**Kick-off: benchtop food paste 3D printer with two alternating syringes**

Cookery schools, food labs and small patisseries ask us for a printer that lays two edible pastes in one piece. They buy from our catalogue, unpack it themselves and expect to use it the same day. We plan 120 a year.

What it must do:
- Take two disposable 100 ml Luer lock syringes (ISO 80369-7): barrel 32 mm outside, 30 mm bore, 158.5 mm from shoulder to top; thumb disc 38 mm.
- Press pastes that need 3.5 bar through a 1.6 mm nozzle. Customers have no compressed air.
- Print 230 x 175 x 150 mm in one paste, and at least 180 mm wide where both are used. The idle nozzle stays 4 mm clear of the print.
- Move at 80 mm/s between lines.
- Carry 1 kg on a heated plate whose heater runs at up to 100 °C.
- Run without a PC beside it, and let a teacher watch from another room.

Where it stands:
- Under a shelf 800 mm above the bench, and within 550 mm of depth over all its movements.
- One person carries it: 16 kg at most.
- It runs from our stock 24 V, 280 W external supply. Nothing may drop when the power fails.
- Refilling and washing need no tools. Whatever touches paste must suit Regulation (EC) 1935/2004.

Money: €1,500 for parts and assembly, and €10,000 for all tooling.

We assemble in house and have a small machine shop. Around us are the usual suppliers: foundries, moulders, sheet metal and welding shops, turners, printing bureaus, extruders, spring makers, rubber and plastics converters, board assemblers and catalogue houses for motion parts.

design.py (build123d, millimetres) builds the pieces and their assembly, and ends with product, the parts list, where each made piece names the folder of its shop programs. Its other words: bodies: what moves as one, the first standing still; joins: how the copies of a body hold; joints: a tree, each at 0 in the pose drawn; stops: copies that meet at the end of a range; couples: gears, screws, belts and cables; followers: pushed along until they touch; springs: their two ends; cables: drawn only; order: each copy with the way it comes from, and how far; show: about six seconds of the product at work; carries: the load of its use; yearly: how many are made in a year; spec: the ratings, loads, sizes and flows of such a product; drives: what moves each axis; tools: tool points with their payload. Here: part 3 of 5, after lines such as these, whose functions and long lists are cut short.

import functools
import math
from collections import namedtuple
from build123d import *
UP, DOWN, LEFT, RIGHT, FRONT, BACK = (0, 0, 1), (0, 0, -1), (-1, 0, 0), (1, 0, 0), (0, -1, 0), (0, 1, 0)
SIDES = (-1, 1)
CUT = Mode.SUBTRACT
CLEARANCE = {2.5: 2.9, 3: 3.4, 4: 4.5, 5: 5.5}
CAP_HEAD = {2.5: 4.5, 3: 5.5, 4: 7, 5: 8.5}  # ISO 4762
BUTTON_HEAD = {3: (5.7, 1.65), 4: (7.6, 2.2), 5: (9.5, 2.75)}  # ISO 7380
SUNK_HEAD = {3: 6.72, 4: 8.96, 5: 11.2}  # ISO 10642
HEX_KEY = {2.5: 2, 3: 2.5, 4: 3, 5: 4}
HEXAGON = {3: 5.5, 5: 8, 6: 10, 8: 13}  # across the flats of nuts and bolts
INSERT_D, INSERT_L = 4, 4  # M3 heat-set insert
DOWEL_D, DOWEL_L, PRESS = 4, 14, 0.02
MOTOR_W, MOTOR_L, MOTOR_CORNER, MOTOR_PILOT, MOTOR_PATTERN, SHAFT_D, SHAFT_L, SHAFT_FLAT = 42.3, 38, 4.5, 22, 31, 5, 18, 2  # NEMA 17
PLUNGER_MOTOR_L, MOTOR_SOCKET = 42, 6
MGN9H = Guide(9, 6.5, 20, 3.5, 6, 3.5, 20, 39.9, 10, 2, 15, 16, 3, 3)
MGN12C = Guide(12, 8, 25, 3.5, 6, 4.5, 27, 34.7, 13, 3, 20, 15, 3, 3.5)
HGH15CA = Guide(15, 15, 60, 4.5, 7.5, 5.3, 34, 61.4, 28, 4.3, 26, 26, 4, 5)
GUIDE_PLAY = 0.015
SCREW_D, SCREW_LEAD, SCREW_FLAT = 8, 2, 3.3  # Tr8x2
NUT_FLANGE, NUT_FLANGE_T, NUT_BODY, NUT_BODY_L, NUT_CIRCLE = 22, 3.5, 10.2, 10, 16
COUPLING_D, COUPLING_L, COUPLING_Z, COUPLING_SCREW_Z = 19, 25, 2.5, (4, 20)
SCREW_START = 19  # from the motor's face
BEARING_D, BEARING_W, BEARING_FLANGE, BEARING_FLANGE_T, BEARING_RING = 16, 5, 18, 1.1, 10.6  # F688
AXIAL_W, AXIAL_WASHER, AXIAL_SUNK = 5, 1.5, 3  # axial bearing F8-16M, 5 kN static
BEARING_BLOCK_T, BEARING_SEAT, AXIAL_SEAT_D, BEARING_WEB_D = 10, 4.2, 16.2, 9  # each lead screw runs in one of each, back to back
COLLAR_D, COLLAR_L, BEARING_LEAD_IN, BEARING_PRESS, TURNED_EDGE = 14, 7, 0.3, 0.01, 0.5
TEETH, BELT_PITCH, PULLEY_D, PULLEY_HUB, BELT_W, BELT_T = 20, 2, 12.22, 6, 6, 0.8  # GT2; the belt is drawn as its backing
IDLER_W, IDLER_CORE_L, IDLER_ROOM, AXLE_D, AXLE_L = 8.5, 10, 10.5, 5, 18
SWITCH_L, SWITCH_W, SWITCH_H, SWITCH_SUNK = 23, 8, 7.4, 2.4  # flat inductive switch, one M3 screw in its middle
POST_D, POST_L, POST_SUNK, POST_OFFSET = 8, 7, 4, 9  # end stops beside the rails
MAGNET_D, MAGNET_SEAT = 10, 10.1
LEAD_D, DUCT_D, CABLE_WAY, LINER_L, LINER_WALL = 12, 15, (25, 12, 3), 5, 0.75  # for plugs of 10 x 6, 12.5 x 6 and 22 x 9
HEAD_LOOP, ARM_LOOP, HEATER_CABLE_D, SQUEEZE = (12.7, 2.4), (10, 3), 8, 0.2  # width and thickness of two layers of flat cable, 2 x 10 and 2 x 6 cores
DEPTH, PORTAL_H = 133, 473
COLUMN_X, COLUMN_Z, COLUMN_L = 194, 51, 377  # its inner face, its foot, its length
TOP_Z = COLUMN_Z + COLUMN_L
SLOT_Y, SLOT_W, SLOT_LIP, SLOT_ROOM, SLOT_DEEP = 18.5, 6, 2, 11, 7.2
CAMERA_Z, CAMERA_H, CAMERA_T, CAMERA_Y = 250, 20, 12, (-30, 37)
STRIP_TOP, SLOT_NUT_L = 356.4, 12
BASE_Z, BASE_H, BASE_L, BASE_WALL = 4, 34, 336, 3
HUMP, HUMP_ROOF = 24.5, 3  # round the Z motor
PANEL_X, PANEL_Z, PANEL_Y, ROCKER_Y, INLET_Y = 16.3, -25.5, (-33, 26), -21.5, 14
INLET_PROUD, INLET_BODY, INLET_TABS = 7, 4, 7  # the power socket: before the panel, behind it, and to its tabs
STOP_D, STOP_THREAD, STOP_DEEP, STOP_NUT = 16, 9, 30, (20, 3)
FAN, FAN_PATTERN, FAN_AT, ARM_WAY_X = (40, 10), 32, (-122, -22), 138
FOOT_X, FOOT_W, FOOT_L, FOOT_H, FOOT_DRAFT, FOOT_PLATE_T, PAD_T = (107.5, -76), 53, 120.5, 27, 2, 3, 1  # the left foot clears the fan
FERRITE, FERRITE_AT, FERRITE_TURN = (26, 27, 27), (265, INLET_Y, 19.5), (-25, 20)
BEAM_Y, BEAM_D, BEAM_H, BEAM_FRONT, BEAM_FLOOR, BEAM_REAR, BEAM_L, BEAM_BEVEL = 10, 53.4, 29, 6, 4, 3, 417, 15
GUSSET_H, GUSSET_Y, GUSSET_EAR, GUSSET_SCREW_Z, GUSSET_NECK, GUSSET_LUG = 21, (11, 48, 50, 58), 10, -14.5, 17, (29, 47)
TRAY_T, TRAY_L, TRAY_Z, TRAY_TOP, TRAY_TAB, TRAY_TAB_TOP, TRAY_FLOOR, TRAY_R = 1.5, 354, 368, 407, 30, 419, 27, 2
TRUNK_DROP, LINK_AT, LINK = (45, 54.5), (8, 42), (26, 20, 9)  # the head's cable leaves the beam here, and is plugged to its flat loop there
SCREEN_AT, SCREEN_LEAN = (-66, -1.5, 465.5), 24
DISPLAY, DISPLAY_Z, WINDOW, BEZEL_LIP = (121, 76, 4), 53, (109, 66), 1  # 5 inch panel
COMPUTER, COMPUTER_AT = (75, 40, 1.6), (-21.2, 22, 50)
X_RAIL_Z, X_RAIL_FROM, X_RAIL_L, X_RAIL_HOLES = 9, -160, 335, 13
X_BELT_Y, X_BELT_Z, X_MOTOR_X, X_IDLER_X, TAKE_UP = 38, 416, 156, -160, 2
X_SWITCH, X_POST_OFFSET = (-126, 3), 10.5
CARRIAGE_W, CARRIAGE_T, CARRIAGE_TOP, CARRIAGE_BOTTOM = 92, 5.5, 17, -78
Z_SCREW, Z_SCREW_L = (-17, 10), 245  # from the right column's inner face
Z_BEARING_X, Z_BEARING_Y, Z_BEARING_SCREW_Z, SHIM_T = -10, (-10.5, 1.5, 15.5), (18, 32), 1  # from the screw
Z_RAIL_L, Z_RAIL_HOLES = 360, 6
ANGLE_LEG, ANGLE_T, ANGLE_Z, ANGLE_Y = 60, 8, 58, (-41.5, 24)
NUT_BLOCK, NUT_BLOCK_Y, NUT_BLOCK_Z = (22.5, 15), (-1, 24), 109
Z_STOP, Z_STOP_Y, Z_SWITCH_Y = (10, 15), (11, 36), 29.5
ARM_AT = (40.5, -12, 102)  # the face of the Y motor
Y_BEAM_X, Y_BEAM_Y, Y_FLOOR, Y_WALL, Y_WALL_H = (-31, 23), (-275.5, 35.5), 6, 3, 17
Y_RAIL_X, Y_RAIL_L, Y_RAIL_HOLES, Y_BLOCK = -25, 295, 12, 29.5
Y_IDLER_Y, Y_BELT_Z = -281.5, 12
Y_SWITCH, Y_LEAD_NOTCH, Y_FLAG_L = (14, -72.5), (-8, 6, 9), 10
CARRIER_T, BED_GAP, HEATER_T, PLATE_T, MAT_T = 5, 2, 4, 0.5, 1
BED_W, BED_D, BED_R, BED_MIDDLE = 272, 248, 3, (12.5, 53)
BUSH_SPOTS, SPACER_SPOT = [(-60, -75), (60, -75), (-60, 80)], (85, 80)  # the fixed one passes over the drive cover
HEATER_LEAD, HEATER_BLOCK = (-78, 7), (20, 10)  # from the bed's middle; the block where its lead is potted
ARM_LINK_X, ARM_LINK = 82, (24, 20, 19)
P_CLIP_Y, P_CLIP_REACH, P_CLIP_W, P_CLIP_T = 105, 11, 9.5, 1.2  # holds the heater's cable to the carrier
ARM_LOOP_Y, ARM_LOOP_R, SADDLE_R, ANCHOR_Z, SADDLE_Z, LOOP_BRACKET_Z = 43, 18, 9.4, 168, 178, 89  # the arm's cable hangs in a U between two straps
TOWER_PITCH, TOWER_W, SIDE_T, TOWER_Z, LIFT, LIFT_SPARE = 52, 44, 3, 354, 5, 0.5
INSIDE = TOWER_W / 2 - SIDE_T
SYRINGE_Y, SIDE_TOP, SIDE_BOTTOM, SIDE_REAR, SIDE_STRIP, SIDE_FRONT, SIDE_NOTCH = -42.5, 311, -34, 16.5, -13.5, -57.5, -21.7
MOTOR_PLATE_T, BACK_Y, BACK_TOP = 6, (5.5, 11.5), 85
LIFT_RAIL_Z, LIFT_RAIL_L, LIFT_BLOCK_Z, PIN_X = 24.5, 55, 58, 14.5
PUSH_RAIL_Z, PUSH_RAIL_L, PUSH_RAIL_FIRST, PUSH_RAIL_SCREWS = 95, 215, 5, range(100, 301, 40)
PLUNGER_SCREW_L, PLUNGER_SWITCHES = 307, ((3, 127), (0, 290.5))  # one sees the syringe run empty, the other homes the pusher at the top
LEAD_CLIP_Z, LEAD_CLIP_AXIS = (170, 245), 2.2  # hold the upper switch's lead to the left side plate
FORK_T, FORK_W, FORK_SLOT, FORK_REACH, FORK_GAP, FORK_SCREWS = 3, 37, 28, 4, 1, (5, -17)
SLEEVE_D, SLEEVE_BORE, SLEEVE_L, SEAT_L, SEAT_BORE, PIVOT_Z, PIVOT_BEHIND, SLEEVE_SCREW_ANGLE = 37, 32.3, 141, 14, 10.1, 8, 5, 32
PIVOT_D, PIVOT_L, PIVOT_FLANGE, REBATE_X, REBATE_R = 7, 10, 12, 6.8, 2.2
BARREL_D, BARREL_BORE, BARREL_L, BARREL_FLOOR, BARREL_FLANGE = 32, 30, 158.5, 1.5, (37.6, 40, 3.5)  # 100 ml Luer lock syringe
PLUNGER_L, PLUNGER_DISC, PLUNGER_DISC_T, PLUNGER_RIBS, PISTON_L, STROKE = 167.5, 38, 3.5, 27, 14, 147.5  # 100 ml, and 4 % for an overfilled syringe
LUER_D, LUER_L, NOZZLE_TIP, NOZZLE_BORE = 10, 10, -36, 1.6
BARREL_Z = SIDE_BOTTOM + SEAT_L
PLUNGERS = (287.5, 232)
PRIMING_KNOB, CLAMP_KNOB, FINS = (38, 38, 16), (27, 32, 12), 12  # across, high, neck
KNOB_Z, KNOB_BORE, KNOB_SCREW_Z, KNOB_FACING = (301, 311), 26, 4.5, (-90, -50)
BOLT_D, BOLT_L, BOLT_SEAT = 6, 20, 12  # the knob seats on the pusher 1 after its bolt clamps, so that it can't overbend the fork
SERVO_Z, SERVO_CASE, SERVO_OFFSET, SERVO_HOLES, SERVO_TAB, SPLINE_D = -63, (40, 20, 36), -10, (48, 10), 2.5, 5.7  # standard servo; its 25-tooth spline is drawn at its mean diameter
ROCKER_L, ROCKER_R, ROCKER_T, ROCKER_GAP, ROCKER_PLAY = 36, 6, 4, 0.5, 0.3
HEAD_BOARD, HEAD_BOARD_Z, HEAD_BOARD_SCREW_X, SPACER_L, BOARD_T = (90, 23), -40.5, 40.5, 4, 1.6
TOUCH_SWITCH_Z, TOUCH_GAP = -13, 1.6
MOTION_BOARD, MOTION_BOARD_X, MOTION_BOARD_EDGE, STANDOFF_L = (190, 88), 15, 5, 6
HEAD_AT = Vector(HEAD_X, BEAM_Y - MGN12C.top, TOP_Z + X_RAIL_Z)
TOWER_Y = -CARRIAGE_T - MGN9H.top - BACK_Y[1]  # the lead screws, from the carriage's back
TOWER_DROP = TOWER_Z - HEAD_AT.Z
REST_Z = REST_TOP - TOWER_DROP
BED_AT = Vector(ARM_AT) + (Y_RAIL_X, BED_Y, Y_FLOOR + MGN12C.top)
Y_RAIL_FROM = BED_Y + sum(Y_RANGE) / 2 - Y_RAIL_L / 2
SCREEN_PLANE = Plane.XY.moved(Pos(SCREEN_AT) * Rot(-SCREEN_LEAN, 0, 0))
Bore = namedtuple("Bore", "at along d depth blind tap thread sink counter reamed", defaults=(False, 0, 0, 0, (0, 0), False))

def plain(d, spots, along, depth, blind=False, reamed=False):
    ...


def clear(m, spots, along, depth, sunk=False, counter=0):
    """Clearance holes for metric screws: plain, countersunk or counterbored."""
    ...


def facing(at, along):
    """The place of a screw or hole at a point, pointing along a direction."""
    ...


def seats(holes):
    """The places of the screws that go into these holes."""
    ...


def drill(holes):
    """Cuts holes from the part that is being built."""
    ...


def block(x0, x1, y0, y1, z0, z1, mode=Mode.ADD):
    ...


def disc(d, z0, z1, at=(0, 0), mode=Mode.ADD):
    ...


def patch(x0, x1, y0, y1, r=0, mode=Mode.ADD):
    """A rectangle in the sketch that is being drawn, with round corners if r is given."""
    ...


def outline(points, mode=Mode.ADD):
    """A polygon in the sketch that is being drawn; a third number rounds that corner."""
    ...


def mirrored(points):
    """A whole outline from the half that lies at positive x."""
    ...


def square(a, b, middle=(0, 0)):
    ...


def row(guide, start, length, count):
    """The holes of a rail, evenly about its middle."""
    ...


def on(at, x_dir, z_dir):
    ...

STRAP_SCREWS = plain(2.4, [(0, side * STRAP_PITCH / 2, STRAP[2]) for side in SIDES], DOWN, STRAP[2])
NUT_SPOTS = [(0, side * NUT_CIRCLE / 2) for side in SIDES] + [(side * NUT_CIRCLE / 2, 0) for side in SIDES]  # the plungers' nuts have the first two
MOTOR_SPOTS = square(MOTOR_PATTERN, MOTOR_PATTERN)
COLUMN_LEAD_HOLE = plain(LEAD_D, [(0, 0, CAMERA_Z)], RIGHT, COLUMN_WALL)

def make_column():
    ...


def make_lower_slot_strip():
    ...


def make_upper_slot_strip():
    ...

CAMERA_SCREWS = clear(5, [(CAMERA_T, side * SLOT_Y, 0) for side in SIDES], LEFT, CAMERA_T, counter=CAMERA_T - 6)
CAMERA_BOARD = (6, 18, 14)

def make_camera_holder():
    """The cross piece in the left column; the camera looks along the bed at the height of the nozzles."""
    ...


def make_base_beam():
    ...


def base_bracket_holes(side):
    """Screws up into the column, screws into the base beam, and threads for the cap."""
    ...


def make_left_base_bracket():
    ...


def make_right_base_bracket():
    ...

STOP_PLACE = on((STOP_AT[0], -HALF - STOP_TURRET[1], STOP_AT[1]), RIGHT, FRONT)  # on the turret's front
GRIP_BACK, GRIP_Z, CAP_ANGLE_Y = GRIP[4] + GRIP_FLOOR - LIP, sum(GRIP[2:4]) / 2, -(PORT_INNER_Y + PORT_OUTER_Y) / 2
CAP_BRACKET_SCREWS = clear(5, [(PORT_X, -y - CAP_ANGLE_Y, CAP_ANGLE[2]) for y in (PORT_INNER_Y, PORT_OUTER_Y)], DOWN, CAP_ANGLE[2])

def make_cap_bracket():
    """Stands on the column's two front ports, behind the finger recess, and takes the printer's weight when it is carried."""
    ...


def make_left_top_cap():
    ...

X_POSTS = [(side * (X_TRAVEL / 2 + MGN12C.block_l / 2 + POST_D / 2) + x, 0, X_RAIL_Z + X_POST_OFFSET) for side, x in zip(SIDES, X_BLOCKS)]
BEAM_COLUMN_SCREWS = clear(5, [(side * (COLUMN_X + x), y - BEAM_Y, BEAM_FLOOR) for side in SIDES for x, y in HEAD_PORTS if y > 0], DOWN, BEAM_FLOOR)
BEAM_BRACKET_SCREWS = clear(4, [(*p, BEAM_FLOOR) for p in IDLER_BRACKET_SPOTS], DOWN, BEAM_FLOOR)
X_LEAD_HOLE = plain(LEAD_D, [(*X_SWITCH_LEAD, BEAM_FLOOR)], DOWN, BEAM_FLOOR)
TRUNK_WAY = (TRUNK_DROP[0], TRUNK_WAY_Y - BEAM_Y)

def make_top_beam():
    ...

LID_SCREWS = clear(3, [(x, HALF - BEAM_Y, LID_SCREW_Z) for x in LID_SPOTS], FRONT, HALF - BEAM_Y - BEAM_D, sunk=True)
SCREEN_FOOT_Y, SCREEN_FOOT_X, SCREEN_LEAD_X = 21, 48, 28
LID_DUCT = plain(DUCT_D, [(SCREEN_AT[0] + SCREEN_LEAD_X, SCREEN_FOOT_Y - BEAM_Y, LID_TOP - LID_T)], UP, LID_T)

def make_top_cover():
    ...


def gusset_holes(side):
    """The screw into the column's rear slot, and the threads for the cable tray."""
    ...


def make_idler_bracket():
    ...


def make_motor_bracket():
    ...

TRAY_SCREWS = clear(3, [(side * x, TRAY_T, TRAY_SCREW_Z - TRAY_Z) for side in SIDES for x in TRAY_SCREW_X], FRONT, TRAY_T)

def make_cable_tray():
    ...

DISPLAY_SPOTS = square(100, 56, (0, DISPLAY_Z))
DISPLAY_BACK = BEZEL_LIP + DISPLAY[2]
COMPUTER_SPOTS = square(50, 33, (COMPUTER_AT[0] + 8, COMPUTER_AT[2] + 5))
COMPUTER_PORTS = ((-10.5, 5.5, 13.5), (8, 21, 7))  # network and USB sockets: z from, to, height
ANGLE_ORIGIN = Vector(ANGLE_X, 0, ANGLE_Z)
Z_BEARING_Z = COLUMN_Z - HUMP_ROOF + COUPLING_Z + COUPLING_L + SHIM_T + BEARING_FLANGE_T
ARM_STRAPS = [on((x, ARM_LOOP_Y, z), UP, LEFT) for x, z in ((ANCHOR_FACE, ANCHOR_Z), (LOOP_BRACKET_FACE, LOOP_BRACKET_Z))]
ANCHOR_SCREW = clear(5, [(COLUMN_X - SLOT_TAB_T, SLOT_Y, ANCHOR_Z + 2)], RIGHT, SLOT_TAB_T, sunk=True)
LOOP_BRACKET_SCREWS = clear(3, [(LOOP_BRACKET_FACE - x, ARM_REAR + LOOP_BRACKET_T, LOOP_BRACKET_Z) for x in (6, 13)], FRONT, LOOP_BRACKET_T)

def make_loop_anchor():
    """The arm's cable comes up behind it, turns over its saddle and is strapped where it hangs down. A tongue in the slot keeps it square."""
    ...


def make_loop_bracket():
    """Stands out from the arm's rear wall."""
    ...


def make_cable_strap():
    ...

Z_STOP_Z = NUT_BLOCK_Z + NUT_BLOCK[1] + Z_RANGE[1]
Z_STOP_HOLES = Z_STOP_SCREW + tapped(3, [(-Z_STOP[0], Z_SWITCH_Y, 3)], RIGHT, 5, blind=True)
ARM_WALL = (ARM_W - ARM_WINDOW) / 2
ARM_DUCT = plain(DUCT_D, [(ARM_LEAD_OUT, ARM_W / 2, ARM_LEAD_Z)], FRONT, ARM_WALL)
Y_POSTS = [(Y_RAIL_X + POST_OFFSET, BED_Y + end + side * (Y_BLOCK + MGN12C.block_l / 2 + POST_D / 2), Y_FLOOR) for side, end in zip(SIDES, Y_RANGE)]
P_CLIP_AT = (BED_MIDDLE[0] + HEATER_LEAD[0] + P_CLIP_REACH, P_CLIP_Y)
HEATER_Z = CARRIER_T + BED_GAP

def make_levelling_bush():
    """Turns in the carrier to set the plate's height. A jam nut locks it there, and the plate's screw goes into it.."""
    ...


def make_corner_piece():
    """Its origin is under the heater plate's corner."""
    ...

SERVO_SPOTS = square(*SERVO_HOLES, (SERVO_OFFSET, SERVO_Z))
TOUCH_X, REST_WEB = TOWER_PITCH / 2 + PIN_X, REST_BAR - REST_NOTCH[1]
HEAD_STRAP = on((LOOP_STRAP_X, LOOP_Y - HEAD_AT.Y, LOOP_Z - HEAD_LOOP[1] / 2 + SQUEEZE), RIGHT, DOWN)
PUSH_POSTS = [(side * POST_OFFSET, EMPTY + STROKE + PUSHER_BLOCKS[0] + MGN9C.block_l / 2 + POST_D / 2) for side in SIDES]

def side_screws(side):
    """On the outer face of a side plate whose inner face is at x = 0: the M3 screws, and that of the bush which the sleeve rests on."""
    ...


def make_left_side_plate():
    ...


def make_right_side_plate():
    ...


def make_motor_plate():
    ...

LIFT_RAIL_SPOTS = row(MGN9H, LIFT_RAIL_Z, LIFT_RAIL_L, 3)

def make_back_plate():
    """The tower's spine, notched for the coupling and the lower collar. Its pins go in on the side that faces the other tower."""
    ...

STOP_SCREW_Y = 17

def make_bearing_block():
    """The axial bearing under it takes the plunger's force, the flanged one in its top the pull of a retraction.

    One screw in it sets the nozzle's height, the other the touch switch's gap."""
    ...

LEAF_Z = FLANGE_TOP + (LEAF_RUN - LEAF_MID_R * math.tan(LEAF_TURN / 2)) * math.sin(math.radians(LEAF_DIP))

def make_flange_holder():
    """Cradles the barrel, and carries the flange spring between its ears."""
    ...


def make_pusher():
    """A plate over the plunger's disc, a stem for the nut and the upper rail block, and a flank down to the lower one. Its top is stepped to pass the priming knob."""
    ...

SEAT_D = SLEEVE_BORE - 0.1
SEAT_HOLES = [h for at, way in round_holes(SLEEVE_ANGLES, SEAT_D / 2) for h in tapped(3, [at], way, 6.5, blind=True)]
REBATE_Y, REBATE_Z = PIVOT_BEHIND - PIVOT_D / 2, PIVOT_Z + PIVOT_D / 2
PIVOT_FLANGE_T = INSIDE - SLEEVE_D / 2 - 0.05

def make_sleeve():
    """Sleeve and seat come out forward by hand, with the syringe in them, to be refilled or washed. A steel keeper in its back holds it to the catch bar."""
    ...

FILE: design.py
def make_syringe_seat():
    """The barrel's shoulder bears on it, and its bore centres the Luer lock collar (ISO 80369-7). It rests on the two bushes with rebates that are open to the rear."""
    with BuildPart() as seat:
        disc(SEAT_D, 0, SEAT_L)
        disc(SEAT_BORE, 0, SEAT_L, mode=CUT)
        chamfer(seat.edges().filter_by(GeomType.CIRCLE), TURNED_EDGE)
        with BuildSketch(Plane.XZ.offset(-REBATE_Y)):
            for side in SIDES:
                patch(side * REBATE_X, side * SEAT_D, -SEAT_L, REBATE_Z, r=REBATE_R)
        extrude(amount=-SEAT_D / 2, mode=CUT)
        drill(SEAT_HOLES)
    return seat.part


def make_pivot_bush():
    """A screw draws its flange, at z = 0, against the side plate. The seat rests on it, and the two flanges centre the sleeve.."""
    with BuildPart() as bush:
        disc(PIVOT_D, 0, PIVOT_L)
        chamfer(bush.edges().sort_by(Axis.Z)[-1], TURNED_EDGE)
        disc(PIVOT_FLANGE, 0, PIVOT_FLANGE_T)
        disc(4, 0, PIVOT_L, mode=CUT)
    return bush.part


def make_stop_post():
    with BuildPart() as post:
        disc(POST_D, 0, POST_L)
        disc(CLEARANCE[3], 0, POST_L, mode=CUT)
        disc(CAP_HEAD[3] + 0.3, POST_L - POST_SUNK, POST_L, mode=CUT)
    return post.part


def knob_body(across, high, neck, core):
    """A ball on a neck, cut into upright fins."""
    r, widest = across / 2, high * 0.62
    with BuildPart() as ball:
        with BuildSketch(Plane.XZ):
            with BuildLine():
                Polyline((r * 0.3, high), (0, high), (0, 0), (neck / 2, 0), (neck / 2, high * 0.16))
                Spline((neck / 2, high * 0.16), (neck / 2 + r * 0.2, high * 0.3), (r, widest + 1), (r * 0.3, high), tangents=((0, 1), (-1, 0)))
            make_face()
        revolve(axis=Axis.Z)
    with BuildPart() as fins:
        with BuildSketch():
            with PolarLocations(r / 2 + 1, FINS, start_angle=180 / FINS):
                Rectangle(r + 2, across / 12)
            Circle(core / 2)
        extrude(amount=high + 1)
    return ball.part & fins.part


def make_priming_knob():
    """Turns the lead screw by hand, through the flat in its bore; a set screw holds it at any height."""
    body = knob_body(*PRIMING_KNOB, core=PRIMING_KNOB[2] + 6)
    with BuildPart() as knob:
        add(body)
        with BuildSketch():
            Circle(SCREW_D / 2 + 0.15)
            patch(SCREW_FLAT + 0.15, SCREW_D, -SCREW_D, SCREW_D, mode=CUT)
        extrude(amount=KNOB_BORE, mode=CUT)
        drill(plain(INSERT_D, [(PRIMING_KNOB[2] / 2 + 1, 0, KNOB_SCREW_Z)], LEFT, INSERT_L + 1, blind=True) + clear(3, [(PRIMING_KNOB[2] / 2, 0, KNOB_SCREW_Z)], LEFT, PRIMING_KNOB[2] / 2))
    return knob.part


def make_clamp_knob():
    """A hexagon bolt is bonded into it from above; the bolt's end clamps the plunger's disc on the fork."""
    body = knob_body(*CLAMP_KNOB, core=CLAMP_KNOB[2] + 4)
    with BuildPart() as knob:
        add(body)
        disc(BOLT_D + 0.3, 0, BOLT_SEAT, mode=CUT)
        with BuildSketch(Plane.XY.offset(BOLT_SEAT)):
            RegularPolygon(HEXAGON[BOLT_D] / 2 + 0.15, 6, major_radius=False)
        extrude(amount=CLAMP_KNOB[1], mode=CUT)
    return knob.part


# ================================================================ bought parts
def socket(af, top, deep):
    with BuildSketch(Plane.XY.offset(top - deep)) as hexagon:
        RegularPolygon(af / 2, 6, major_radius=False)
    extrude(hexagon.sketch, deep, mode=CUT)


@functools.cache
def make_screw(name):
    """A screw by its standard name, such as ISO4762 M3x8."""
    standard, size = name.split()
    m, length = (float(v) for v in size.lstrip("M").split("x"))
    with BuildPart() as screw:
        disc(m, -length, 0)
        if standard == "ISO4762":
            disc(CAP_HEAD[m], 0, m)
            socket(HEX_KEY[m], m, 0.55 * m)
        elif standard == "ISO7380":
            d, high = BUTTON_HEAD[m]
            with BuildSketch(Plane.XZ):
                with BuildLine():
                    Polyline((0.22 * d, high), (0, high), (0, 0), (d / 2, 0), (d / 2, 0.15 * high))
                    RadiusArc((d / 2, 0.15 * high), (0.22 * d, high), -d / 2)
                make_face()
            revolve(axis=Axis.Z)
            socket(HEX_KEY[m] * 0.76, high, 0.6 * high)
        elif standard == "ISO10642":
            Cone(m / 2, SUNK_HEAD[m] / 2, (SUNK_HEAD[m] - m) / 2, align=(Align.CENTER, Align.CENTER, Align.MAX))
            socket(HEX_KEY[m] * 0.8, 0, 0.4 * m)
        elif standard == "ISO4026":
            socket(m / 2, 0, m / 2)
        elif standard == "ISO4017":
            with BuildSketch():
                RegularPolygon(HEXAGON[m] / 2, 6, major_radius=False)
            extrude(amount=4)
        else:
            disc(4.2, 0, 1.8)
    return screw.part


def make_ring(outside, bore, z0, z1):
    """Washers, spacers, inserts and standoffs."""
    with BuildPart() as ring:
        disc(outside, z0, z1)
        disc(bore, z0, z1, mode=CUT)
    return ring.part


def make_cable_bush(long, wide, r, length=LINER_L, wall=LINER_WALL):
    """Slit, so that it goes round a cable which is already laid. The barbed ribs on its shank are drawn plain"""
    with BuildPart() as bush:
        for grow, z0, z1, mode in ((PRESS, -length, 0, Mode.ADD), (0.45, 0, 1, Mode.ADD), (-wall, -length, 1, CUT)):
            if long == wide:
                disc(long + 2 * grow, z0, z1, mode=mode)
            else:
                with BuildSketch(Plane.XY.offset(z0)):
                    RectangleRounded(long + 2 * grow, wide + 2 * grow, r + grow)
                extrude(amount=z1 - z0, mode=mode)
        block(0, long, -0.15, 0.15, -length, 1, CUT)
    return bush.part


def make_cable_clip():
    """Its foot is stuck on at z = 0, and a switch's lead runs along x."""
    with BuildPart() as clip:
        block(-5, 5, -3, 3, 0, 4.5)
        block(-5, 5, -0.7, 0.7, LEAD_CLIP_AXIS, 4.5, CUT)
        drill(plain(2.2, [(-5, 0, LEAD_CLIP_AXIS)], RIGHT, 10))
    return clip.part


P_CLIP_SCREW = clear(4, [(0, 0, -2 * P_CLIP_T)], UP, 2 * P_CLIP_T)
P_CLIP_DROP = (HEATER_CABLE_D - SQUEEZE) / 2 + P_CLIP_T


def make_p_clip():
    """Its screw is at the origin, and the cable runs along y."""
    with BuildPart() as clip:
        with BuildSketch(Plane.XZ):
            patch(-P_CLIP_REACH, P_CLIP_W / 2, -2 * P_CLIP_T, 0)
            with Locations((-P_CLIP_REACH, -P_CLIP_DROP)):
                Circle(P_CLIP_DROP)
                Circle(P_CLIP_DROP - P_CLIP_T, mode=CUT)
        extrude(amount=P_CLIP_W / 2, both=True)
        drill(P_CLIP_SCREW)
    return clip.part


def make_magnet(thick):
    with BuildPart() as magnet:
        disc(MAGNET_D, 0, thick)
        chamfer(magnet.edges().filter_by(GeomType.CIRCLE), 0.2)
    return magnet.part


def make_fan():
    """It draws air in at z = 0. Its blades are drawn as upright vanes"""
    wide, high = FAN
    with BuildPart() as fan:
        with BuildSketch():
            RectangleRounded(wide, wide, 3)
            Circle(wide / 2 - 1, mode=CUT)
        extrude(amount=high)
        disc(wide / 2, 1, high)
        with BuildSketch(Plane.XY.offset(1.5)):
            with PolarLocations(13.5, 7):
                Rectangle(10, 1, rotation=25)
        extrude(amount=high - 4.5)
        with BuildSketch(Plane.XY.offset(high)):
            with PolarLocations(14.5, 4):
                Rectangle(10, 2)
        extrude(amount=-2)
        drill(clear(3, [(*p, 0) for p in square(FAN_PATTERN, FAN_PATTERN)], UP, high))
    return fan.part


def make_driver():
    """A stepper driver module on its two rows of pins, with its heat sink's fins along the air stream."""
    with BuildPart() as driver:
        for side in SIDES:
            block(-10.15, 10.15, side * 5.1, side * 7.6, 0, 2.5)
        block(-10.15, 10.15, -7.6, 7.6, 2.5, 4.1)
        block(-7, 7, -4.5, 4.5, 4.1, 15)
        for y in (-3, -1, 1, 3):
            block(-7, 7, y - 0.55, y + 0.55, 6, 15, CUT)
    return driver.part


def make_pin(d, length):
    with BuildPart() as pin:
        disc(d, 0, length)
        chamfer(pin.edges().filter_by(GeomType.CIRCLE), d / 10)
    return pin.part


def make_nut(m, high, insert=0):
    """A hexagon nut; a lock nut has a collar for its nylon insert."""
    with BuildPart() as nut:
        with BuildSketch():
            RegularPolygon(HEXAGON[m] / 2, 6, major_radius=False)
        extrude(amount=high)
        if insert:
            disc(HEXAGON[m] - 0.5, high, high + insert)
        disc(m, 0, high + insert, mode=CUT)
    return nut.part


def make_rubber_foot(d, high):
    with BuildPart() as foot:
        Cone(0.42 * d, d / 2, high, align=(Align.CENTER, Align.CENTER, Align.MAX))
    return foot.part


def make_slot_nut(m):
    """Its origin is on the column's inner face, with z pointing out of the slot and x along it."""
    with BuildPart() as nut:
        block(-SLOT_NUT_L / 2, SLOT_NUT_L / 2, -SLOT_ROOM / 2 + 0.4, SLOT_ROOM / 2 - 0.4, -SLOT_LIP - 3.8, -SLOT_LIP)
        block(-SLOT_NUT_L / 2, SLOT_NUT_L / 2, -SLOT_W / 2 + 0.1, SLOT_W / 2 - 0.1, -SLOT_LIP, -0.6)
        disc(m, -SLOT_DEEP, 0, mode=CUT)
    return nut.part


def rail_section(guide, play=0.0):
    half, groove = guide.width / 2 + play, guide.height * 0.62
    with BuildSketch(Plane.YZ) as section:
        outline(mirrored([(half, -play), (half, groove - 1 + play), (half - 0.9, groove - 0.4 + play), (half - 0.9, groove + 0.4 - play), (half, groove + 1 - play), (half, guide.height + play)]))
    return section.sketch


def rail_holes(guide, spots):
    return [Bore((x, 0, guide.height), DOWN, guide.hole, guide.height, counter=(guide.bore, guide.sunk)) for x in spots]


def make_rail(guide, length, spots):
    """A profile rail along x from 0, standing on z = 0."""
    with BuildPart() as rail:
        extrude(rail_section(guide), length, dir=RIGHT)
        drill(rail_holes(guide, spots))
    return rail.part


def make_rail_block(guide):
    half, end = guide.block_w / 2, guide.block_l / 2
    with BuildPart() as carriage:
        block(-0.72 * end, 0.72 * end, -half, half, guide.under, guide.top)
        block(-end, end, 0.2 - half, half - 0.2, guide.under, guide.top - 0.3)
        extrude(rail_section(guide, GUIDE_PLAY), end, both=True, mode=CUT)
        drill(plain(guide.screw, [(*p, guide.top) for p in square(guide.along, guide.across)], DOWN, guide.thread, blind=True))
    return carriage.part


def motor_socket(length):
    return MOTOR_W / 2 + MOTOR_SOCKET, 0, MOTOR_SOCKET - length


def make_motor(length):
    """The stator and end shields of a stepper; its face is at z = 0 and its socket at +x."""
    half, (mouth, _, level) = MOTOR_W / 2, motor_socket(length)
    with BuildPart() as motor:
        for z0, z1, corner in ((-8, 0, MOTOR_CORNER), (10 - length, -8, MOTOR_CORNER + 1.5), (-length, 10 - length, MOTOR_CORNER)):
            with BuildSketch(Plane.XY.offset(z0)):
                outline(mirrored([(half - corner, -half), (half, corner - half), (half, half - corner), (half - corner, half)]))
            extrude(amount=z1 - z0)
        disc(MOTOR_PILOT, 0, 2)
        block(half, mouth, -8, 8, level - 4, level + 4)
        disc(SHAFT_D + 0.1, 2 - MOTOR_L, 2, mode=CUT)
        drill(plain(3, [(*p, 0) for p in MOTOR_SPOTS], DOWN, 5, blind=True))
    return motor.part


def make_motor_shaft():
    with BuildPart() as shaft:
        disc(SHAFT_D, 2.1 - MOTOR_L, SHAFT_L)
        block(SHAFT_FLAT, SHAFT_D, -SHAFT_D, SHAFT_D, 3, SHAFT_L, CUT)
    return shaft.part


def belt_teeth(z0, z1):
    with BuildSketch(Plane.XY.offset(z0)) as teeth:
        Circle(PULLEY_D / 2)
        with PolarLocations(PULLEY_D / 2 - 0.2, TEETH):
            Circle(0.55, mode=CUT)
    extrude(teeth.sketch, z1 - z0)


def make_pulley():
    """Its origin is in the middle of its teeth; the hub is below."""
    half = BELT_W / 2 + 0.5
    with BuildPart() as pulley:
        disc(16, -half - PULLEY_HUB, -half)
        belt_teeth(-half, half)
        disc(16, half, half + 1)
        disc(SHAFT_D, -20, 20, mode=CUT)
        drill(plain(3, [(8, 0, -half - PULLEY_HUB / 2)], LEFT, 8))
    return pulley.part


def make_idler():
    half = BELT_W / 2 + 0.25
    with BuildPart() as idler:
        belt_teeth(-half, half)
        for side in SIDES:
            disc(18, side * half, side * IDLER_W / 2)
        disc(8.1, -20, 20, mode=CUT)
    return idler.part


def make_belt(span):
    """From a wheel at the origin to one at x = span. It is an open length whose ends meet in the clamp; drawn closed"""
    with BuildPart() as belt:
        with BuildSketch():
            with Locations((span / 2, 0)):
                SlotCenterToCenter(span, PULLEY_D + 2 * BELT_T)
                SlotCenterToCenter(span, PULLEY_D, mode=CUT)
        extrude(amount=BELT_W / 2, both=True)
    return belt.part


COUPLING_SCREWS = [Bore((seat + 5, 0, z), LEFT, 4, 5) for seat, z in zip((SHAFT_FLAT, SCREW_D / 2), COUPLING_SCREW_Z)]


def make_coupling():
    with BuildPart() as coupling:
        disc(COUPLING_D, 0, COUPLING_L)
        for k in range(4):
            disc(COUPLING_D, 8.5 + 2.4 * k, 9.1 + 2.4 * k, mode=CUT)
        disc(COUPLING_D - 5, 0, COUPLING_L)
        disc(SHAFT_D, 0, COUPLING_L, mode=CUT)
        disc(SCREW_D, SCREW_START - COUPLING_Z, COUPLING_L, mode=CUT)
        drill(plain(4, [(COUPLING_D / 2, 0, z) for z in COUPLING_SCREW_Z], LEFT, COUPLING_D / 2))
    return coupling.part


def make_lead_screw(length, flat=0):
    with BuildPart() as screw:
        disc(SCREW_D, 0, length)
        chamfer(screw.edges().filter_by(GeomType.CIRCLE), 0.6)
        if flat:
            block(SCREW_FLAT, SCREW_D, -SCREW_D, SCREW_D, length - flat, length, CUT)
    return screw.part


NUT_SCREWS = [Bore((*p, -NUT_FLANGE_T), UP, 3.5, NUT_FLANGE_T) for p in NUT_SPOTS]


def make_lead_nut(length, flats=False):
    """The face of its flange is at z = 0. With flats, the flange is as narrow as the body and has two holes."""
    with BuildPart() as nut:
        disc(NUT_FLANGE, -NUT_FLANGE_T, 0)
        if flats:
            block(-NUT_BODY / 2, NUT_BODY / 2, -NUT_FLANGE, NUT_FLANGE, -NUT_FLANGE_T, 0, Mode.INTERSECT)
        disc(NUT_BODY, 0, length)
        disc(SCREW_D + 0.06, -NUT_FLANGE_T, length, mode=CUT)
        drill(NUT_SCREWS[:2] if flats else NUT_SCREWS)
    return nut.part


def make_bearing_outer():
    """The flange's inner face is at z = 0, and the ring runs to -z."""
    with BuildPart() as ring:
        disc(BEARING_D, BEARING_FLANGE_T - BEARING_W, 0)
        disc(BEARING_FLANGE, 0, BEARING_FLANGE_T)
        disc(BEARING_RING + 0.1, -BEARING_W, BEARING_W, mode=CUT)
    return ring.part


COLLAR_SCREW = [Bore((SCREW_D / 2 + 4, 0, (COLLAR_L + 0.5) / 2), LEFT, 4, 4)]


def make_collar():
    """Screws along the lead screw, so that its thread carries the load, and is locked by a set screw. Its nose touches only the bearing's turning ring."""
    with BuildPart() as collar:
        disc(BEARING_RING - 0.5, 0, 0.5)
        disc(COLLAR_D, 0.5, COLLAR_L)
        disc(SCREW_D, 0, COLLAR_L, mode=CUT)
        drill([h._replace(depth=COLLAR_D / 2) for h in COLLAR_SCREW])
    return collar.part


SWITCH_SCREW = [Bore((0, 0, SWITCH_H), DOWN, 3.2, SWITCH_H, counter=(6, SWITCH_SUNK))]


def make_home_switch():
    """Its lead leaves at +x. The home switches sense through their top near the other end, the touch switches through that end."""
    with BuildPart() as switch:
        block(-SWITCH_L / 2, SWITCH_L / 2, -SWITCH_W / 2, SWITCH_W / 2, 0, SWITCH_H)
        drill(SWITCH_SCREW)
    return switch.part


SERVO_SCREWS = [Bore((x, y - SERVO_Z, -SERVO_TAB), UP, 3.4, SERVO_TAB) for x, y in SERVO_SPOTS]
ROCKER_FRONT = CARRIAGE_T + ROCKER_GAP + ROCKER_T


def make_servo():
    """Its tabs bear on z = 0, and its output is on the z axis."""
    long, wide, high = SERVO_CASE
    with BuildPart() as servo:
        with BuildSketch(Plane.XY.offset(CARRIAGE_T - 0.2)):
            with Locations((SERVO_OFFSET, 0)):
                RectangleRounded(long, wide, 2)
        extrude(amount=-high)
        block(SERVO_OFFSET - 27.5, SERVO_OFFSET + 27.5, -9, 9, -SERVO_TAB, 0)
        disc(9.1, -2, CARRIAGE_T, mode=CUT)
        drill(SERVO_SCREWS)
    return servo.part

def make_servo_output():
    with BuildPart() as output:
        disc(9, -1.9, CARRIAGE_T + ROCKER_GAP)
        disc(SPLINE_D, CARRIAGE_T, ROCKER_FRONT - 0.2)
        disc(3, 2, ROCKER_FRONT, mode=CUT)
    return output.part


def make_barrel():
    """Its shoulder is at z = 0."""
    wide, long, thick = BARREL_FLANGE
    with BuildPart() as barrel:
        disc(BARREL_D, 0, BARREL_L)
        with BuildSketch(Plane.XY.offset(BARREL_L)):
            RectangleRounded(wide, long, 8)
        extrude(amount=-thick)
        disc(LUER_D, -LUER_L, 0)  # Luer lock, ISO 80369-7
        disc(7.8, -LUER_L, -2, mode=CUT)
        with Locations((0, 0, -2)):
            Cone(2, 2.28, 9.5, align=(Align.CENTER, Align.CENTER, Align.MAX))
        disc(BARREL_BORE, BARREL_FLOOR, BARREL_L, mode=CUT)
        disc(2.8, -20, BARREL_L, mode=CUT)
    return barrel.part


def make_plunger():
    """The top of its thumb disc is at z = 0."""
    foot, rib = PISTON_L - PLUNGER_L, PLUNGER_RIBS / 2
    with BuildPart() as plunger:
        disc(PLUNGER_DISC, -PLUNGER_DISC_T, 0)
        block(-rib, rib, -0.9, 0.9, foot, -1)
        block(-0.9, 0.9, -rib, rib, foot, -1)
        for z in (-48, -105):
            disc(PLUNGER_RIBS + 0.2, z - 1.5, z)
        disc(BARREL_BORE - 3, foot - 8, foot + 2)
    return plunger.part


def make_piston():
    with BuildPart() as piston:
        disc(BARREL_BORE - 1, -PLUNGER_L, PISTON_L - PLUNGER_L)
        for z in (0, PISTON_L - 2.5):
            disc(BARREL_BORE, z - PLUNGER_L, z + 2.5 - PLUNGER_L)
        disc(BARREL_BORE - 3, PISTON_L - 8 - PLUNGER_L, 0, mode=CUT)
    return piston.part


def make_nozzle():
    """A Luer lock hub with a drawn cone, in the barrel's coordinates."""
    with BuildPart() as nozzle:
        with BuildSketch(Plane.XZ):
            outline([(2.22, -4), (3.9, -4), (3.9, -LUER_L), (3, -LUER_L - 1), (3, -17), (NOZZLE_BORE / 2 + 0.3, NOZZLE_TIP), (NOZZLE_BORE / 2, NOZZLE_TIP), (2, -17), (2, -11.5)])
        revolve(axis=Axis.Z)
    return nozzle.part


def make_heater():
    with BuildPart() as heater:
        with BuildSketch():
            RectangleRounded(BED_W - 28, BED_D - 14, 4)
            with Locations(*BUSH_SPOTS, SPACER_SPOT):
                Circle(8, mode=CUT)
        extrude(amount=-MAT_T)
        with BuildSketch():
            with Locations(HEATER_LEAD):
                RectangleRounded(HEATER_BLOCK[0], HEATER_BLOCK[0], 2)
        extrude(amount=-HEATER_BLOCK[1])
    return heater.part


def make_display():
    wide, high = DISPLAY[:2]
    with BuildPart() as display:
        block(-wide / 2, wide / 2, BEZEL_LIP, DISPLAY_BACK, DISPLAY_Z - high / 2, DISPLAY_Z + high / 2)
        with BuildSketch(Plane.XZ.offset(-DISPLAY_BACK)):
            with Locations(*DISPLAY_SPOTS):
                Circle(2.5)
        extrude(amount=-3)
        drill(plain(2.5, [(x, DISPLAY_BACK + 3, z) for x, z in DISPLAY_SPOTS], FRONT, 4, blind=True))
    return display.part


COMPUTER_SCREWS = plain(2.4, [(x, COMPUTER_AT[1] - COMPUTER[2], z) for x, z in COMPUTER_SPOTS], BACK, COMPUTER[2])


def make_computer():
    (long, wide, thick), (x, y, z) = COMPUTER, COMPUTER_AT
    with BuildPart() as computer:
        block(x - long / 2, x + long / 2, y - thick, y, z + 5 - wide / 2, z + 5 + wide / 2)
        for z0, z1, high in COMPUTER_PORTS:
            block(x - long / 2, x - long / 2 + 16, y - thick - high, y - thick, z + z0, z + z1)
        block(x, x + 20, y - thick - 6, y - thick, z - 5, z + 15)
        drill(COMPUTER_SCREWS)
    return computer.part


def make_camera():
    thick, wide, high = CAMERA_BOARD
    with BuildPart() as camera:
        block(3, 3 + thick, -wide / 2, wide / 2, -high / 2, high / 2)
        with Locations(facing((3 + thick, 0, 0), LEFT)):
            disc(6, 0, CAMERA_T - thick - 3.5)
    return camera.part


def make_rocker_switch():
    """It carries the whole printer's current. Its two clips catch behind the panel."""
    with BuildPart() as switch:
        block(-10.5, 10.5, -7.5, 7.5, 0, 2)
        block(-9.5, 9.5, -6.35, 6.35, -11, 0)
        chamfer(switch.edges().group_by(Axis.Z)[0], 0.8)
        with BuildSketch(Plane.XZ):
            outline(mirrored([(10.05, -2), (9.5, -8)]))
        extrude(amount=3, both=True)
        block(-3.9, 3.9, -2.4, 2.4, -17.1, -11)
        with BuildSketch(Plane.XZ):
            outline([(-8.3, 2), (8.3, 2), (8.3, 5.1), (-8.3, 3.1)])
        extrude(amount=5, both=True)
    return switch.part


def make_stop_button():
    """Its mushroom head latches when it is pressed, and is turned to release it. Its shank is screwed into a nut behind the turret's front."""
    with BuildPart() as button:
        disc(20, 0, 2)
        disc(13, 2, 9)
        disc(29, 9, 20)
        disc(STOP_D, -STOP_THREAD, 0)
        disc(STOP_D - 1.4, -STOP_DEEP, -STOP_THREAD)
    return button.part


def make_power_socket():
    """Most of it stands outside the panel. Its two tabs are bent aside, and leave 4.7 to the Z motor for their sleeved receptacles."""
    with BuildPart() as inlet:
        block(-11, 11, -7.5, 7.5, 0, 2)
        with BuildSketch():
            RectangleRounded(19, 14, 2)
        extrude(amount=INLET_PROUD)
        block(-9, 9, -5.5, 5.5, -INLET_BODY, 0)
        with BuildSketch(Plane.XZ):
            outline(mirrored([(9.55, -2), (9, -INLET_BODY)]))
        extrude(amount=3, both=True)
        for side in SIDES:
            block(side * 1.7, side * 2.5, -2.4, 2.4, -INLET_TABS, -INLET_BODY)
            block(side * 1.7, side * 9, -2.4, 2.4, -INLET_TABS - 0.4, 0.4 - INLET_TABS)
        block(-7, 7, -4, 4, INLET_PROUD - 8, INLET_PROUD, CUT)
    return inlet.part


PLUG_L = 38


def make_power_plug():
    with BuildPart() as plug:
        with BuildSketch(Plane.XY.offset(INLET_PROUD)):
            RectangleRounded(19, 14, 2)
        extrude(amount=PLUG_L - 12 - INLET_PROUD)
        block(-7 - PRESS, 7 + PRESS, -4 - PRESS, 4 + PRESS, INLET_PROUD - 8, INLET_PROUD)
        disc(8, PLUG_L - 12, PLUG_L)
        for k in range(4):
            disc(12 - k, PLUG_L - 11 + 3 * k, PLUG_L - 9 + 3 * k)
    return plug.part


def make_ferrite():
    """A clip-on core on the supply lead, which runs along its x axis."""
    with BuildPart() as ferrite:
        Box(*FERRITE)
        fillet(ferrite.edges(), 3)
        drill(plain(7, [(-FERRITE[0] / 2, 0, 0)], RIGHT, FERRITE[0]))
    return ferrite.part


def make_connector(long, wide, high):
    with BuildPart() as connector:
        block(-long / 2, long / 2, -wide / 2, wide / 2, 0, high)
    return connector.part


# ================================================================ places
def screws(name, holes, *places):
    """Copies of a screw in these holes, for each place of the piece that has them."""
    return [place * seat * make_screw(SCREWS[name]) for place in places for seat in seats(holes)]


FRONT_FEET = [Pos(x, 0, PAD_T) for x in FOOT_X]
BASE, BEAM, ARM, HEAD, BED = Pos(0, 0, BASE_Z), Pos(0, BEAM_Y, TOP_Z), Pos(ARM_AT), Pos(HEAD_AT), Pos(BED_AT)
LOW_LEFT, LOW_RIGHT = (Pos(side * COLUMN_X, 0, COLUMN_Z) for side in SIDES)
HIGH_LEFT, HIGH_RIGHT = (Pos(side * COLUMN_X, 0, TOP_Z) for side in SIDES)
LEFT_COLUMN = LOW_LEFT * Rot(0, 0, 180)
CAMERA = LOW_LEFT * Pos(0, 0, CAMERA_Z)
SCREEN, TRAY = SCREEN_PLANE.location, Pos(0, GUSSET_Y[3], TRAY_Z)
MOTION = BASE * Pos(MOTION_BOARD_X, 0, STANDOFF_L)
PANEL = [on((COLUMN_X + PANEL_X, y, COLUMN_Z + PANEL_Z), BACK, RIGHT) for y in (ROCKER_Y, INLET_Y)]
STOP_BUTTON = LOW_RIGHT * STOP_PLACE
X_RAIL = BEAM * on((X_RAIL_FROM, 0, X_RAIL_Z), RIGHT, FRONT)
Y_RAIL = ARM * on((Y_RAIL_X, Y_RAIL_FROM, Y_FLOOR), BACK, UP)
Z_RAIL = LOW_RIGHT * on((0, -SLOT_Y, 0), UP, LEFT)
X_HOLES, Y_HOLES, Z_HOLES = row(MGN12C, 0, X_RAIL_L, X_RAIL_HOLES), row(MGN12C, 0, Y_RAIL_L, Y_RAIL_HOLES), row(HGH15CA, 0, Z_RAIL_L, Z_RAIL_HOLES)
X_MOTOR = on((X_MOTOR_X, X_BELT_Y, TOP_Z + BEAM_FLOOR), RIGHT, DOWN)
Z_MOTOR = LOW_RIGHT * on((*Z_SCREW, -HUMP_ROOF), LEFT, UP)
X_PULLEY, Y_PULLEY = on((X_MOTOR_X, X_BELT_Y, X_BELT_Z), RIGHT, DOWN), ARM * Pos(0, 0, Y_BELT_Z)
X_IDLER, Y_IDLER = Pos(X_IDLER_X, X_BELT_Y, X_BELT_Z), ARM * Pos(0, Y_IDLER_Y, Y_BELT_Z)
Z_CARRIAGE, NUT_BLOCK_AT, Z_STOP_AT = Pos(ANGLE_ORIGIN), Pos(COLUMN_X + Z_SCREW[0], Z_SCREW[1], NUT_BLOCK_Z), Pos(COLUMN_X, 0, Z_STOP_Z)
HEATER_PLATE = BED * Pos(*BED_MIDDLE, HEATER_Z)
CORNERS = [HEATER_PLATE * Pos(i * BED_W / 2, j * BED_D / 2) * Rot(0, 0, turn) for i, j, turn in ((1, 1, 0), (-1, 1, 90), (-1, -1, 180), (1, -1, 270))]
SERVO = HEAD * on((0, 0, SERVO_Z), RIGHT, FRONT)
HEAD_BOARD_AT = HEAD * on((0, SPACER_L, HEAD_BOARD_Z), LEFT, BACK)
TOWERS = [HEAD * Pos(side * TOWER_PITCH / 2, TOWER_Y, TOWER_DROP + lift) for side, lift in zip(SIDES, (LIFT, 0))]
PUSHERS = [tower * Pos(0, 0, z) for tower, z in zip(TOWERS, PLUNGERS)]
LEFT_SIDES, RIGHT_SIDES = ([tower * Pos(side * INSIDE, 0, 0) for tower in TOWERS] for side in SIDES)
PUSH_RAILS = [tower * on((INSIDE, 0, PUSH_RAIL_Z), UP, LEFT) for tower in TOWERS]
LIFT_RAILS = [tower * on((0, BACK_Y[1], LIFT_RAIL_Z), UP, BACK) for tower in TOWERS]
SLEEVES = [tower * Pos(0, SYRINGE_Y, SIDE_BOTTOM) for tower in TOWERS]
BARRELS = [tower * Pos(0, SYRINGE_Y, BARREL_Z) for tower in TOWERS]
PLUNGER_TOPS = [pusher * Pos(0, SYRINGE_Y, -FORK_GAP) for pusher in PUSHERS]
CLAMP_BOLTS = [place * Pos(0, 0, BOLT_L) for place in PLUNGER_TOPS]
LEAVES = [tower * Pos(0, SYRINGE_Y, LEAF_Z) for tower in TOWERS]
SPINDLES = [tower * Rot(0, 0, turn) for tower, turn in zip(TOWERS, KNOB_FACING)]
KNOBS = [place * Pos(0, 0, z) for place, z in zip(SPINDLES, KNOB_Z)]
BEARING_BLOCKS = [tower * Pos(0, 0, BACK_TOP) for tower in TOWERS]
Z_BEARING = Pos(COLUMN_X + Z_SCREW[0], Z_SCREW[1], Z_BEARING_Z)
BEARINGS = [*[place * on((0, 0, BEARING_BLOCK_T), BACK, UP) for place in BEARING_BLOCKS], Z_BEARING * on((0, 0, 0), LEFT, DOWN)]
AXIALS = [place * Pos(0, 0, -AXIAL_SUNK) for place in (*[place * on((0, 0, 0), FRONT, DOWN) for place in BEARING_BLOCKS], Z_BEARING * on((0, 0, BEARING_BLOCK_T), LEFT, UP))]
COLLARS = [place * Pos(0, 0, BEARING_FLANGE_T) for place in BEARINGS[:2]] + [place * Pos(0, 0, AXIAL_W) for place in AXIALS]
SPRING_FEET = [tower * Pos(-side * PIN_X, STOP_SCREW_Y, REST_Z - lift) for tower, side, lift in zip(TOWERS, SIDES, (LIFT, 0))]
MOTORS = [X_MOTOR, ARM, Z_MOTOR, *[tower * Rot(0, 0, 90) for tower in TOWERS]]
COUPLINGS = [place * Pos(0, 0, COUPLING_Z) for place in MOTORS[2:]]
FERRITE_PLACE = Pos(FERRITE_AT) * Rot(0, FERRITE_TURN[1], 0) * Rot(FERRITE_TURN[0], 0, 0)
LINKS = [Pos(*LINK_AT, TRAY_Z + TRAY_T), Pos(ARM_AT[0] + ARM_LINK_X, ARM_AT[1], ANGLE_Z + ANGLE_T)]
POSTS = ([BEAM * facing(p, BACK) for p in X_POSTS] + [ARM * facing(p, DOWN) for p in Y_POSTS], [place * facing((0, *p), RIGHT) for place in RIGHT_SIDES for p in PUSH_POSTS])
SWITCHES = [BEAM * on((*X_SWITCH, 0), RIGHT, DOWN), ARM * on((*Y_SWITCH, Y_FLOOR), BACK, UP), Z_STOP_AT * on(Z_STOP_HOLES[-1].at, UP, LEFT),
            *[place * on((0, *spot), lead, RIGHT) for place in LEFT_SIDES for spot, lead in zip(PLUNGER_SWITCHES, (BACK, DOWN))]]
TOUCH_SWITCHES = [HEAD * on((side * TOUCH_X, -CARRIAGE_T, TOUCH_SWITCH_Z), DOWN, FRONT) for side in SIDES]
LEAD_BUSHES = [BEAM * seats(X_LEAD_HOLE)[0], *[place * seats(COLUMN_LEAD_HOLE)[0] for place in (LEFT_COLUMN, LOW_RIGHT)]]
GROMMETS = [BASE * Pos(ARM_WAY_X, ARM_LOOP_Y, BASE_H), BEAM * Pos(*TRUNK_WAY, BEAM_FLOOR)]
CLIPS = [place * on((0, PLUNGER_SWITCHES[1][0], z), UP, RIGHT) for place in LEFT_SIDES for z in LEAD_CLIP_Z]
STRAPS, P_CLIP = [*ARM_STRAPS, HEAD * HEAD_STRAP], BED * Pos(P_CLIP_AT)
CAP_BRACKETS = [HIGH_LEFT * Pos(0, CAP_ANGLE_Y) * Rot(0, 0, 180), HIGH_RIGHT * Pos(0, CAP_ANGLE_Y)]
TOUCH_TARGET_Z = TOUCH_SWITCH_Z + SWITCH_L / 2 + TOUCH_GAP - TOWER_DROP
POST_SCREW = [Bore((0, 0, POST_L - POST_SUNK), DOWN, CLEARANCE[3], POST_L)]
PULLEY_SCREW = [Bore((SHAFT_FLAT + 5, 0, -(BELT_W + 1 + PULLEY_HUB) / 2), LEFT, 3, 5)]
PIVOT_SCREWS = [h._replace(at=(h.at[0] + side * INSIDE, *h.at[1:])) for side in SIDES for h in side_screws(side)[1]]

# Set screws, the pivot, sleeve, fork and tray screws and all that go into the 3 mm side plates are put in with medium thread lock, approved for food machinery.
SCREWS = {
    "Corner screw": "ISO4762 M5x16", "Column foot screw": "ISO4762 M5x25", "Column head screw": "ISO4762 M5x12", "Bracket slot screw": "ISO4762 M5x16",
    "Camera holder screw": "ISO4762 M5x12", "Z stop screw": "ISO4762 M5x12", "Idler bracket screw": "ISO4762 M4x10", "X idler axle": "ISO7380 M5x30",
    "Base cover screw": "ISO7380 M3x6", "Foot plate screw": "ISO10642 M3x10", "Foot cover screw": "ISO10642 M3x6", "Base cap screw": "ISO10642 M3x8",
    "Top cap screw": "ISO10642 M3x6", "Top cover screw": "ISO10642 M3x6", "Screen screw": "ISO7380 M3x6", "Display screw": "ISO4762 M2.5x6",
    "Computer screw": "TAPPING 2.2x6.5", "Tray screw": "ISO7380 M3x8", "Motion board screw": "ISO7380 M3x6", "Head board screw": "ISO7380 M3x10",
    "X rail screw": "ISO4762 M3x8", "Y rail screw": "ISO4762 M3x8", "Z rail screw": "ISO4762 M4x16", "Lift rail screw": "ISO4762 M3x8", "Pusher rail screw": "ISO4762 M3x6",
    "X block screw": "ISO10642 M3x8", "Y block screw": "ISO10642 M3x8", "Z block screw": "ISO4762 M4x12", "Lift block screw": "ISO10642 M3x8", "Pusher screw": "ISO4762 M3x16",
    "X motor screw": "ISO4762 M3x12", "Y motor screw": "ISO10642 M3x10", "Z motor screw": "ISO10642 M3x6", "Plunger motor screw": "ISO4762 M3x10",
    "Pulley set screw": "ISO4026 M3x5", "Coupling set screw": "ISO4026 M4x5", "Collar set screw": "ISO4026 M4x4",
    "Knob set screw": "ISO4026 M3x5", "Belt jack screw": "ISO4026 M3x10", "Nozzle height screw": "ISO4026 M4x30", "Touch target screw": "ISO4026 M4x12",
    "Nut block screw": "ISO4762 M4x12", "Lead nut screw": "ISO7380 M3x8", "Arm screw": "ISO4762 M4x45", "Y beam screw": "ISO10642 M4x12", "Drive cover screw": "ISO4762 M3x8",
    "Cover lug screw": "ISO4762 M3x12", "Nose screw": "ISO7380 M3x10", "Y clamp screw": "ISO10642 M3x8", "X clamp screw": "ISO4762 M3x10",
    "Bed screw": "ISO10642 M4x12", "Bed spacer screw": "ISO10642 M4x10", "Corner piece screw": "ISO10642 M3x6", "Heater clip screw": "ISO7380 M4x8",
    "Cap bracket screw": "ISO4762 M5x12", "Grip screw": "ISO10642 M3x8", "Z bearing screw": "ISO10642 M5x10", "Anchor screw": "ISO10642 M5x10", "Loop bracket screw": "ISO7380 M3x10",
    "Strap screw": "TAPPING 2.2x9.5", "Fan screw": "ISO7380 M3x16", "Rest block screw": "ISO10642 M3x8",
    "Axis post screw": "ISO4762 M3x8", "Tower post screw": "ISO4762 M3x6", "Switch screw": "ISO7380 M3x8", "Servo screw": "ISO7380 M3x6", "Rocker screw": "ISO7380 M3x6",
    "Left side screw": "ISO10642 M3x8", "Right side screw": "ISO10642 M3x8", "Motor plate screw": "ISO10642 M3x10", "Pivot screw": "ISO10642 M4x12",
    "Sleeve screw": "ISO7380 M3x8", "Flank screw": "ISO7380 M3x6", "Fork screw": "ISO10642 M3x8", "Flange spring screw": "ISO7380 M3x6", "Clamp bolt": f"ISO4017 M{BOLT_D}x{BOLT_L}"}

if __name__ == "__main__":
    column, lower_strip, upper_strip, stop_post, corner_piece, bush = make_column(), make_lower_slot_strip(), make_upper_slot_strip(), make_stop_post(), make_corner_piece(), make_levelling_bush()
    left_side, right_side, back_plate, motor_plate, bearing_block = make_left_side_plate(), make_right_side_plate(), make_back_plate(), make_motor_plate(), make_bearing_block()
    holder, pusher, sleeve, seat, priming_knob, clamp_knob = make_flange_holder(), make_pusher(), make_sleeve(), make_syringe_seat(), make_priming_knob(), make_clamp_knob()
    motor, shaft, pulley, idler, coupling, collar, switch = make_motor(MOTOR_L), make_motor_shaft(), make_pulley(), make_idler(), make_coupling(), make_collar(), make_home_switch()
    block_12, block_9, dowel, insert = make_rail_block(MGN12C), make_rail_block(MGN9H), make_pin(DOWEL_D, DOWEL_L), make_ring(INSERT_D, 3, -INSERT_L, 0)
    push_rail = make_rail(MGN9H, PUSH_RAIL_L, range(PUSH_RAIL_FIRST, PUSH_RAIL_L, MGN9H.pitch))
    lift_rail = make_rail(MGN9H, LIFT_RAIL_L, [z - LIFT_RAIL_Z for z in LIFT_RAIL_SPOTS])
    plunger_screw, plunger_nut, outer_ring = make_lead_screw(PLUNGER_SCREW_L, KNOB_BORE), make_lead_nut(NUT_BODY_L, flats=True), make_bearing_outer()
    inner_ring, idler_core = make_ring(BEARING_RING, SCREW_D, BEARING_FLANGE_T - BEARING_W, BEARING_FLANGE_T), make_ring(8, AXLE_D, -IDLER_CORE_L / 2, IDLER_CORE_L / 2)
    barrel, plunger, piston, nozzle, pivot_bush = make_barrel(), make_plunger(), make_piston(), make_nozzle(), make_pivot_bush()
    nut_4, nut_5, rail_plug, foot = make_slot_nut(4), make_slot_nut(5), make_pin(MGN12C.bore, 1.3), make_rubber_foot(20, BASE_Z)
    standoff, spacer = make_ring(4.2, 3, 0, STANDOFF_L), make_ring(6, 3.2, -SPACER_L, 0)
    slot = lambda side, y, z: on((side * COLUMN_X, y, z), UP, (-side, 0, 0))
    floor = Pos(SCREEN_AT[0], SCREEN_FOOT_Y, PORTAL_H)
    assembly = Compound(children=[
        BASE * make_base_beam(),  # Base beam-1
        LOW_LEFT * make_left_base_bracket(),  # Left base bracket-1
        LOW_RIGHT * make_right_base_bracket(),  # Right base bracket-1
        *screws("Corner screw", base_bracket_holes(-1)[1], LOW_LEFT) + screws("Corner screw", base_bracket_holes(1)[1], LOW_RIGHT),  # Corner screw
        *[place * column for place in (LEFT_COLUMN, LOW_RIGHT)],  # Column
        *screws("Column foot screw", base_bracket_holes(-1)[0], LOW_LEFT) + screws("Column foot screw", base_bracket_holes(1)[0], LOW_RIGHT),  # Column foot screw
        *[LEFT_COLUMN * Pos(0, side * SLOT_Y, 0) * lower_strip for side in SIDES],  # Lower slot strip
        *[LEFT_COLUMN * Pos(0, side * SLOT_Y, CAMERA_Z + SLOT_NUT_L / 2) * upper_strip for side in SIDES],  # Upper slot strip
        *[slot(-1, side * SLOT_Y, COLUMN_Z + CAMERA_Z) * nut_5 for side in SIDES],  # Slot nut
        slot(1, SLOT_Y, Z_STOP_Z + Z_STOP[1] / 2) * nut_5,  # Slot nut-3
        *[slot(side, SLOT_Y, TOP_Z + GUSSET_SCREW_Z) * nut_5 for side in SIDES],  # Slot nut
        *[slot(1, SLOT_Y, z) * nut_5 for z in (*[Z_BEARING_Z + z for z in Z_BEARING_SCREW_Z], ANCHOR_SCREW[0].at[2])],  # Slot nut
        CAMERA * make_camera_holder(),  # Camera holder-1
        CAMERA * make_camera(),  # Camera-1
        *screws("Camera holder screw", CAMERA_SCREWS, CAMERA),  # Camera holder screw
        *[place * make_cable_bush(*CABLE_WAY) for place in GROMMETS],  # Cable grommet
        BEAM * seats(LID_DUCT)[0] * make_cable_bush(DUCT_D, DUCT_D, 0),  # Cable bush-1
        *[place * make_cable_bush(LEAD_D, LEAD_D, 0) for place in LEAD_BUSHES],  # Lead bush
        ARM * seats(ARM_DUCT)[0] * make_cable_bush(DUCT_D, DUCT_D, 0, ARM_WALL, (DUCT_D - HEATER_CABLE_D + SQUEEZE) / 2),  # Strain relief bush-1
        *[place * make_cable_clip() for place in CLIPS],  # Cable clip
        make_loop_anchor(),  # Loop anchor-1
        *screws("Anchor screw", ANCHOR_SCREW, Pos()),  # Anchor screw
        make_loop_bracket(),  # Loop bracket-1
        *screws("Loop bracket screw", LOOP_BRACKET_SCREWS, Pos()),  # Loop bracket screw
        *[place * make_cable_strap() for place in STRAPS],  # Cable strap
        *screws("Strap screw", STRAP_SCREWS, *STRAPS),  # Strap screw
        BEAM * make_top_beam(),  # Top beam-1
        *screws("Column head screw", BEAM_COLUMN_SCREWS, BEAM),  # Column head screw
        HIGH_LEFT * make_idler_bracket(),  # Idler bracket-1
        HIGH_RIGHT * make_motor_bracket(),  # Motor bracket-1
        *screws("Idler bracket screw", BEAM_BRACKET_SCREWS, BEAM),  # Idler bracket screw
        *screws("Bracket slot screw", gusset_holes(-1)[0], HIGH_LEFT) + screws("Bracket slot screw", gusset_holes(1)[0], HIGH_RIGHT),  # Bracket slot screw
        TRAY * make_cable_tray(),  # Cable tray-1
        *screws("Tray screw", TRAY_SCREWS, TRAY),  # Tray screw
        BEAM * make_top_cover(),  # Top cover-1
        *screws("Top cover screw", LID_SCREWS, BEAM),  # Top cover screw
        *[place * make_cap_bracket() for place in CAP_BRACKETS],  # Cap bracket
        *screws("Cap bracket screw", CAP_BRACKET_SCREWS, *CAP_BRACKETS),  # Cap bracket screw
        HIGH_LEFT * make_left_top_cap(),  # Left top cap-1
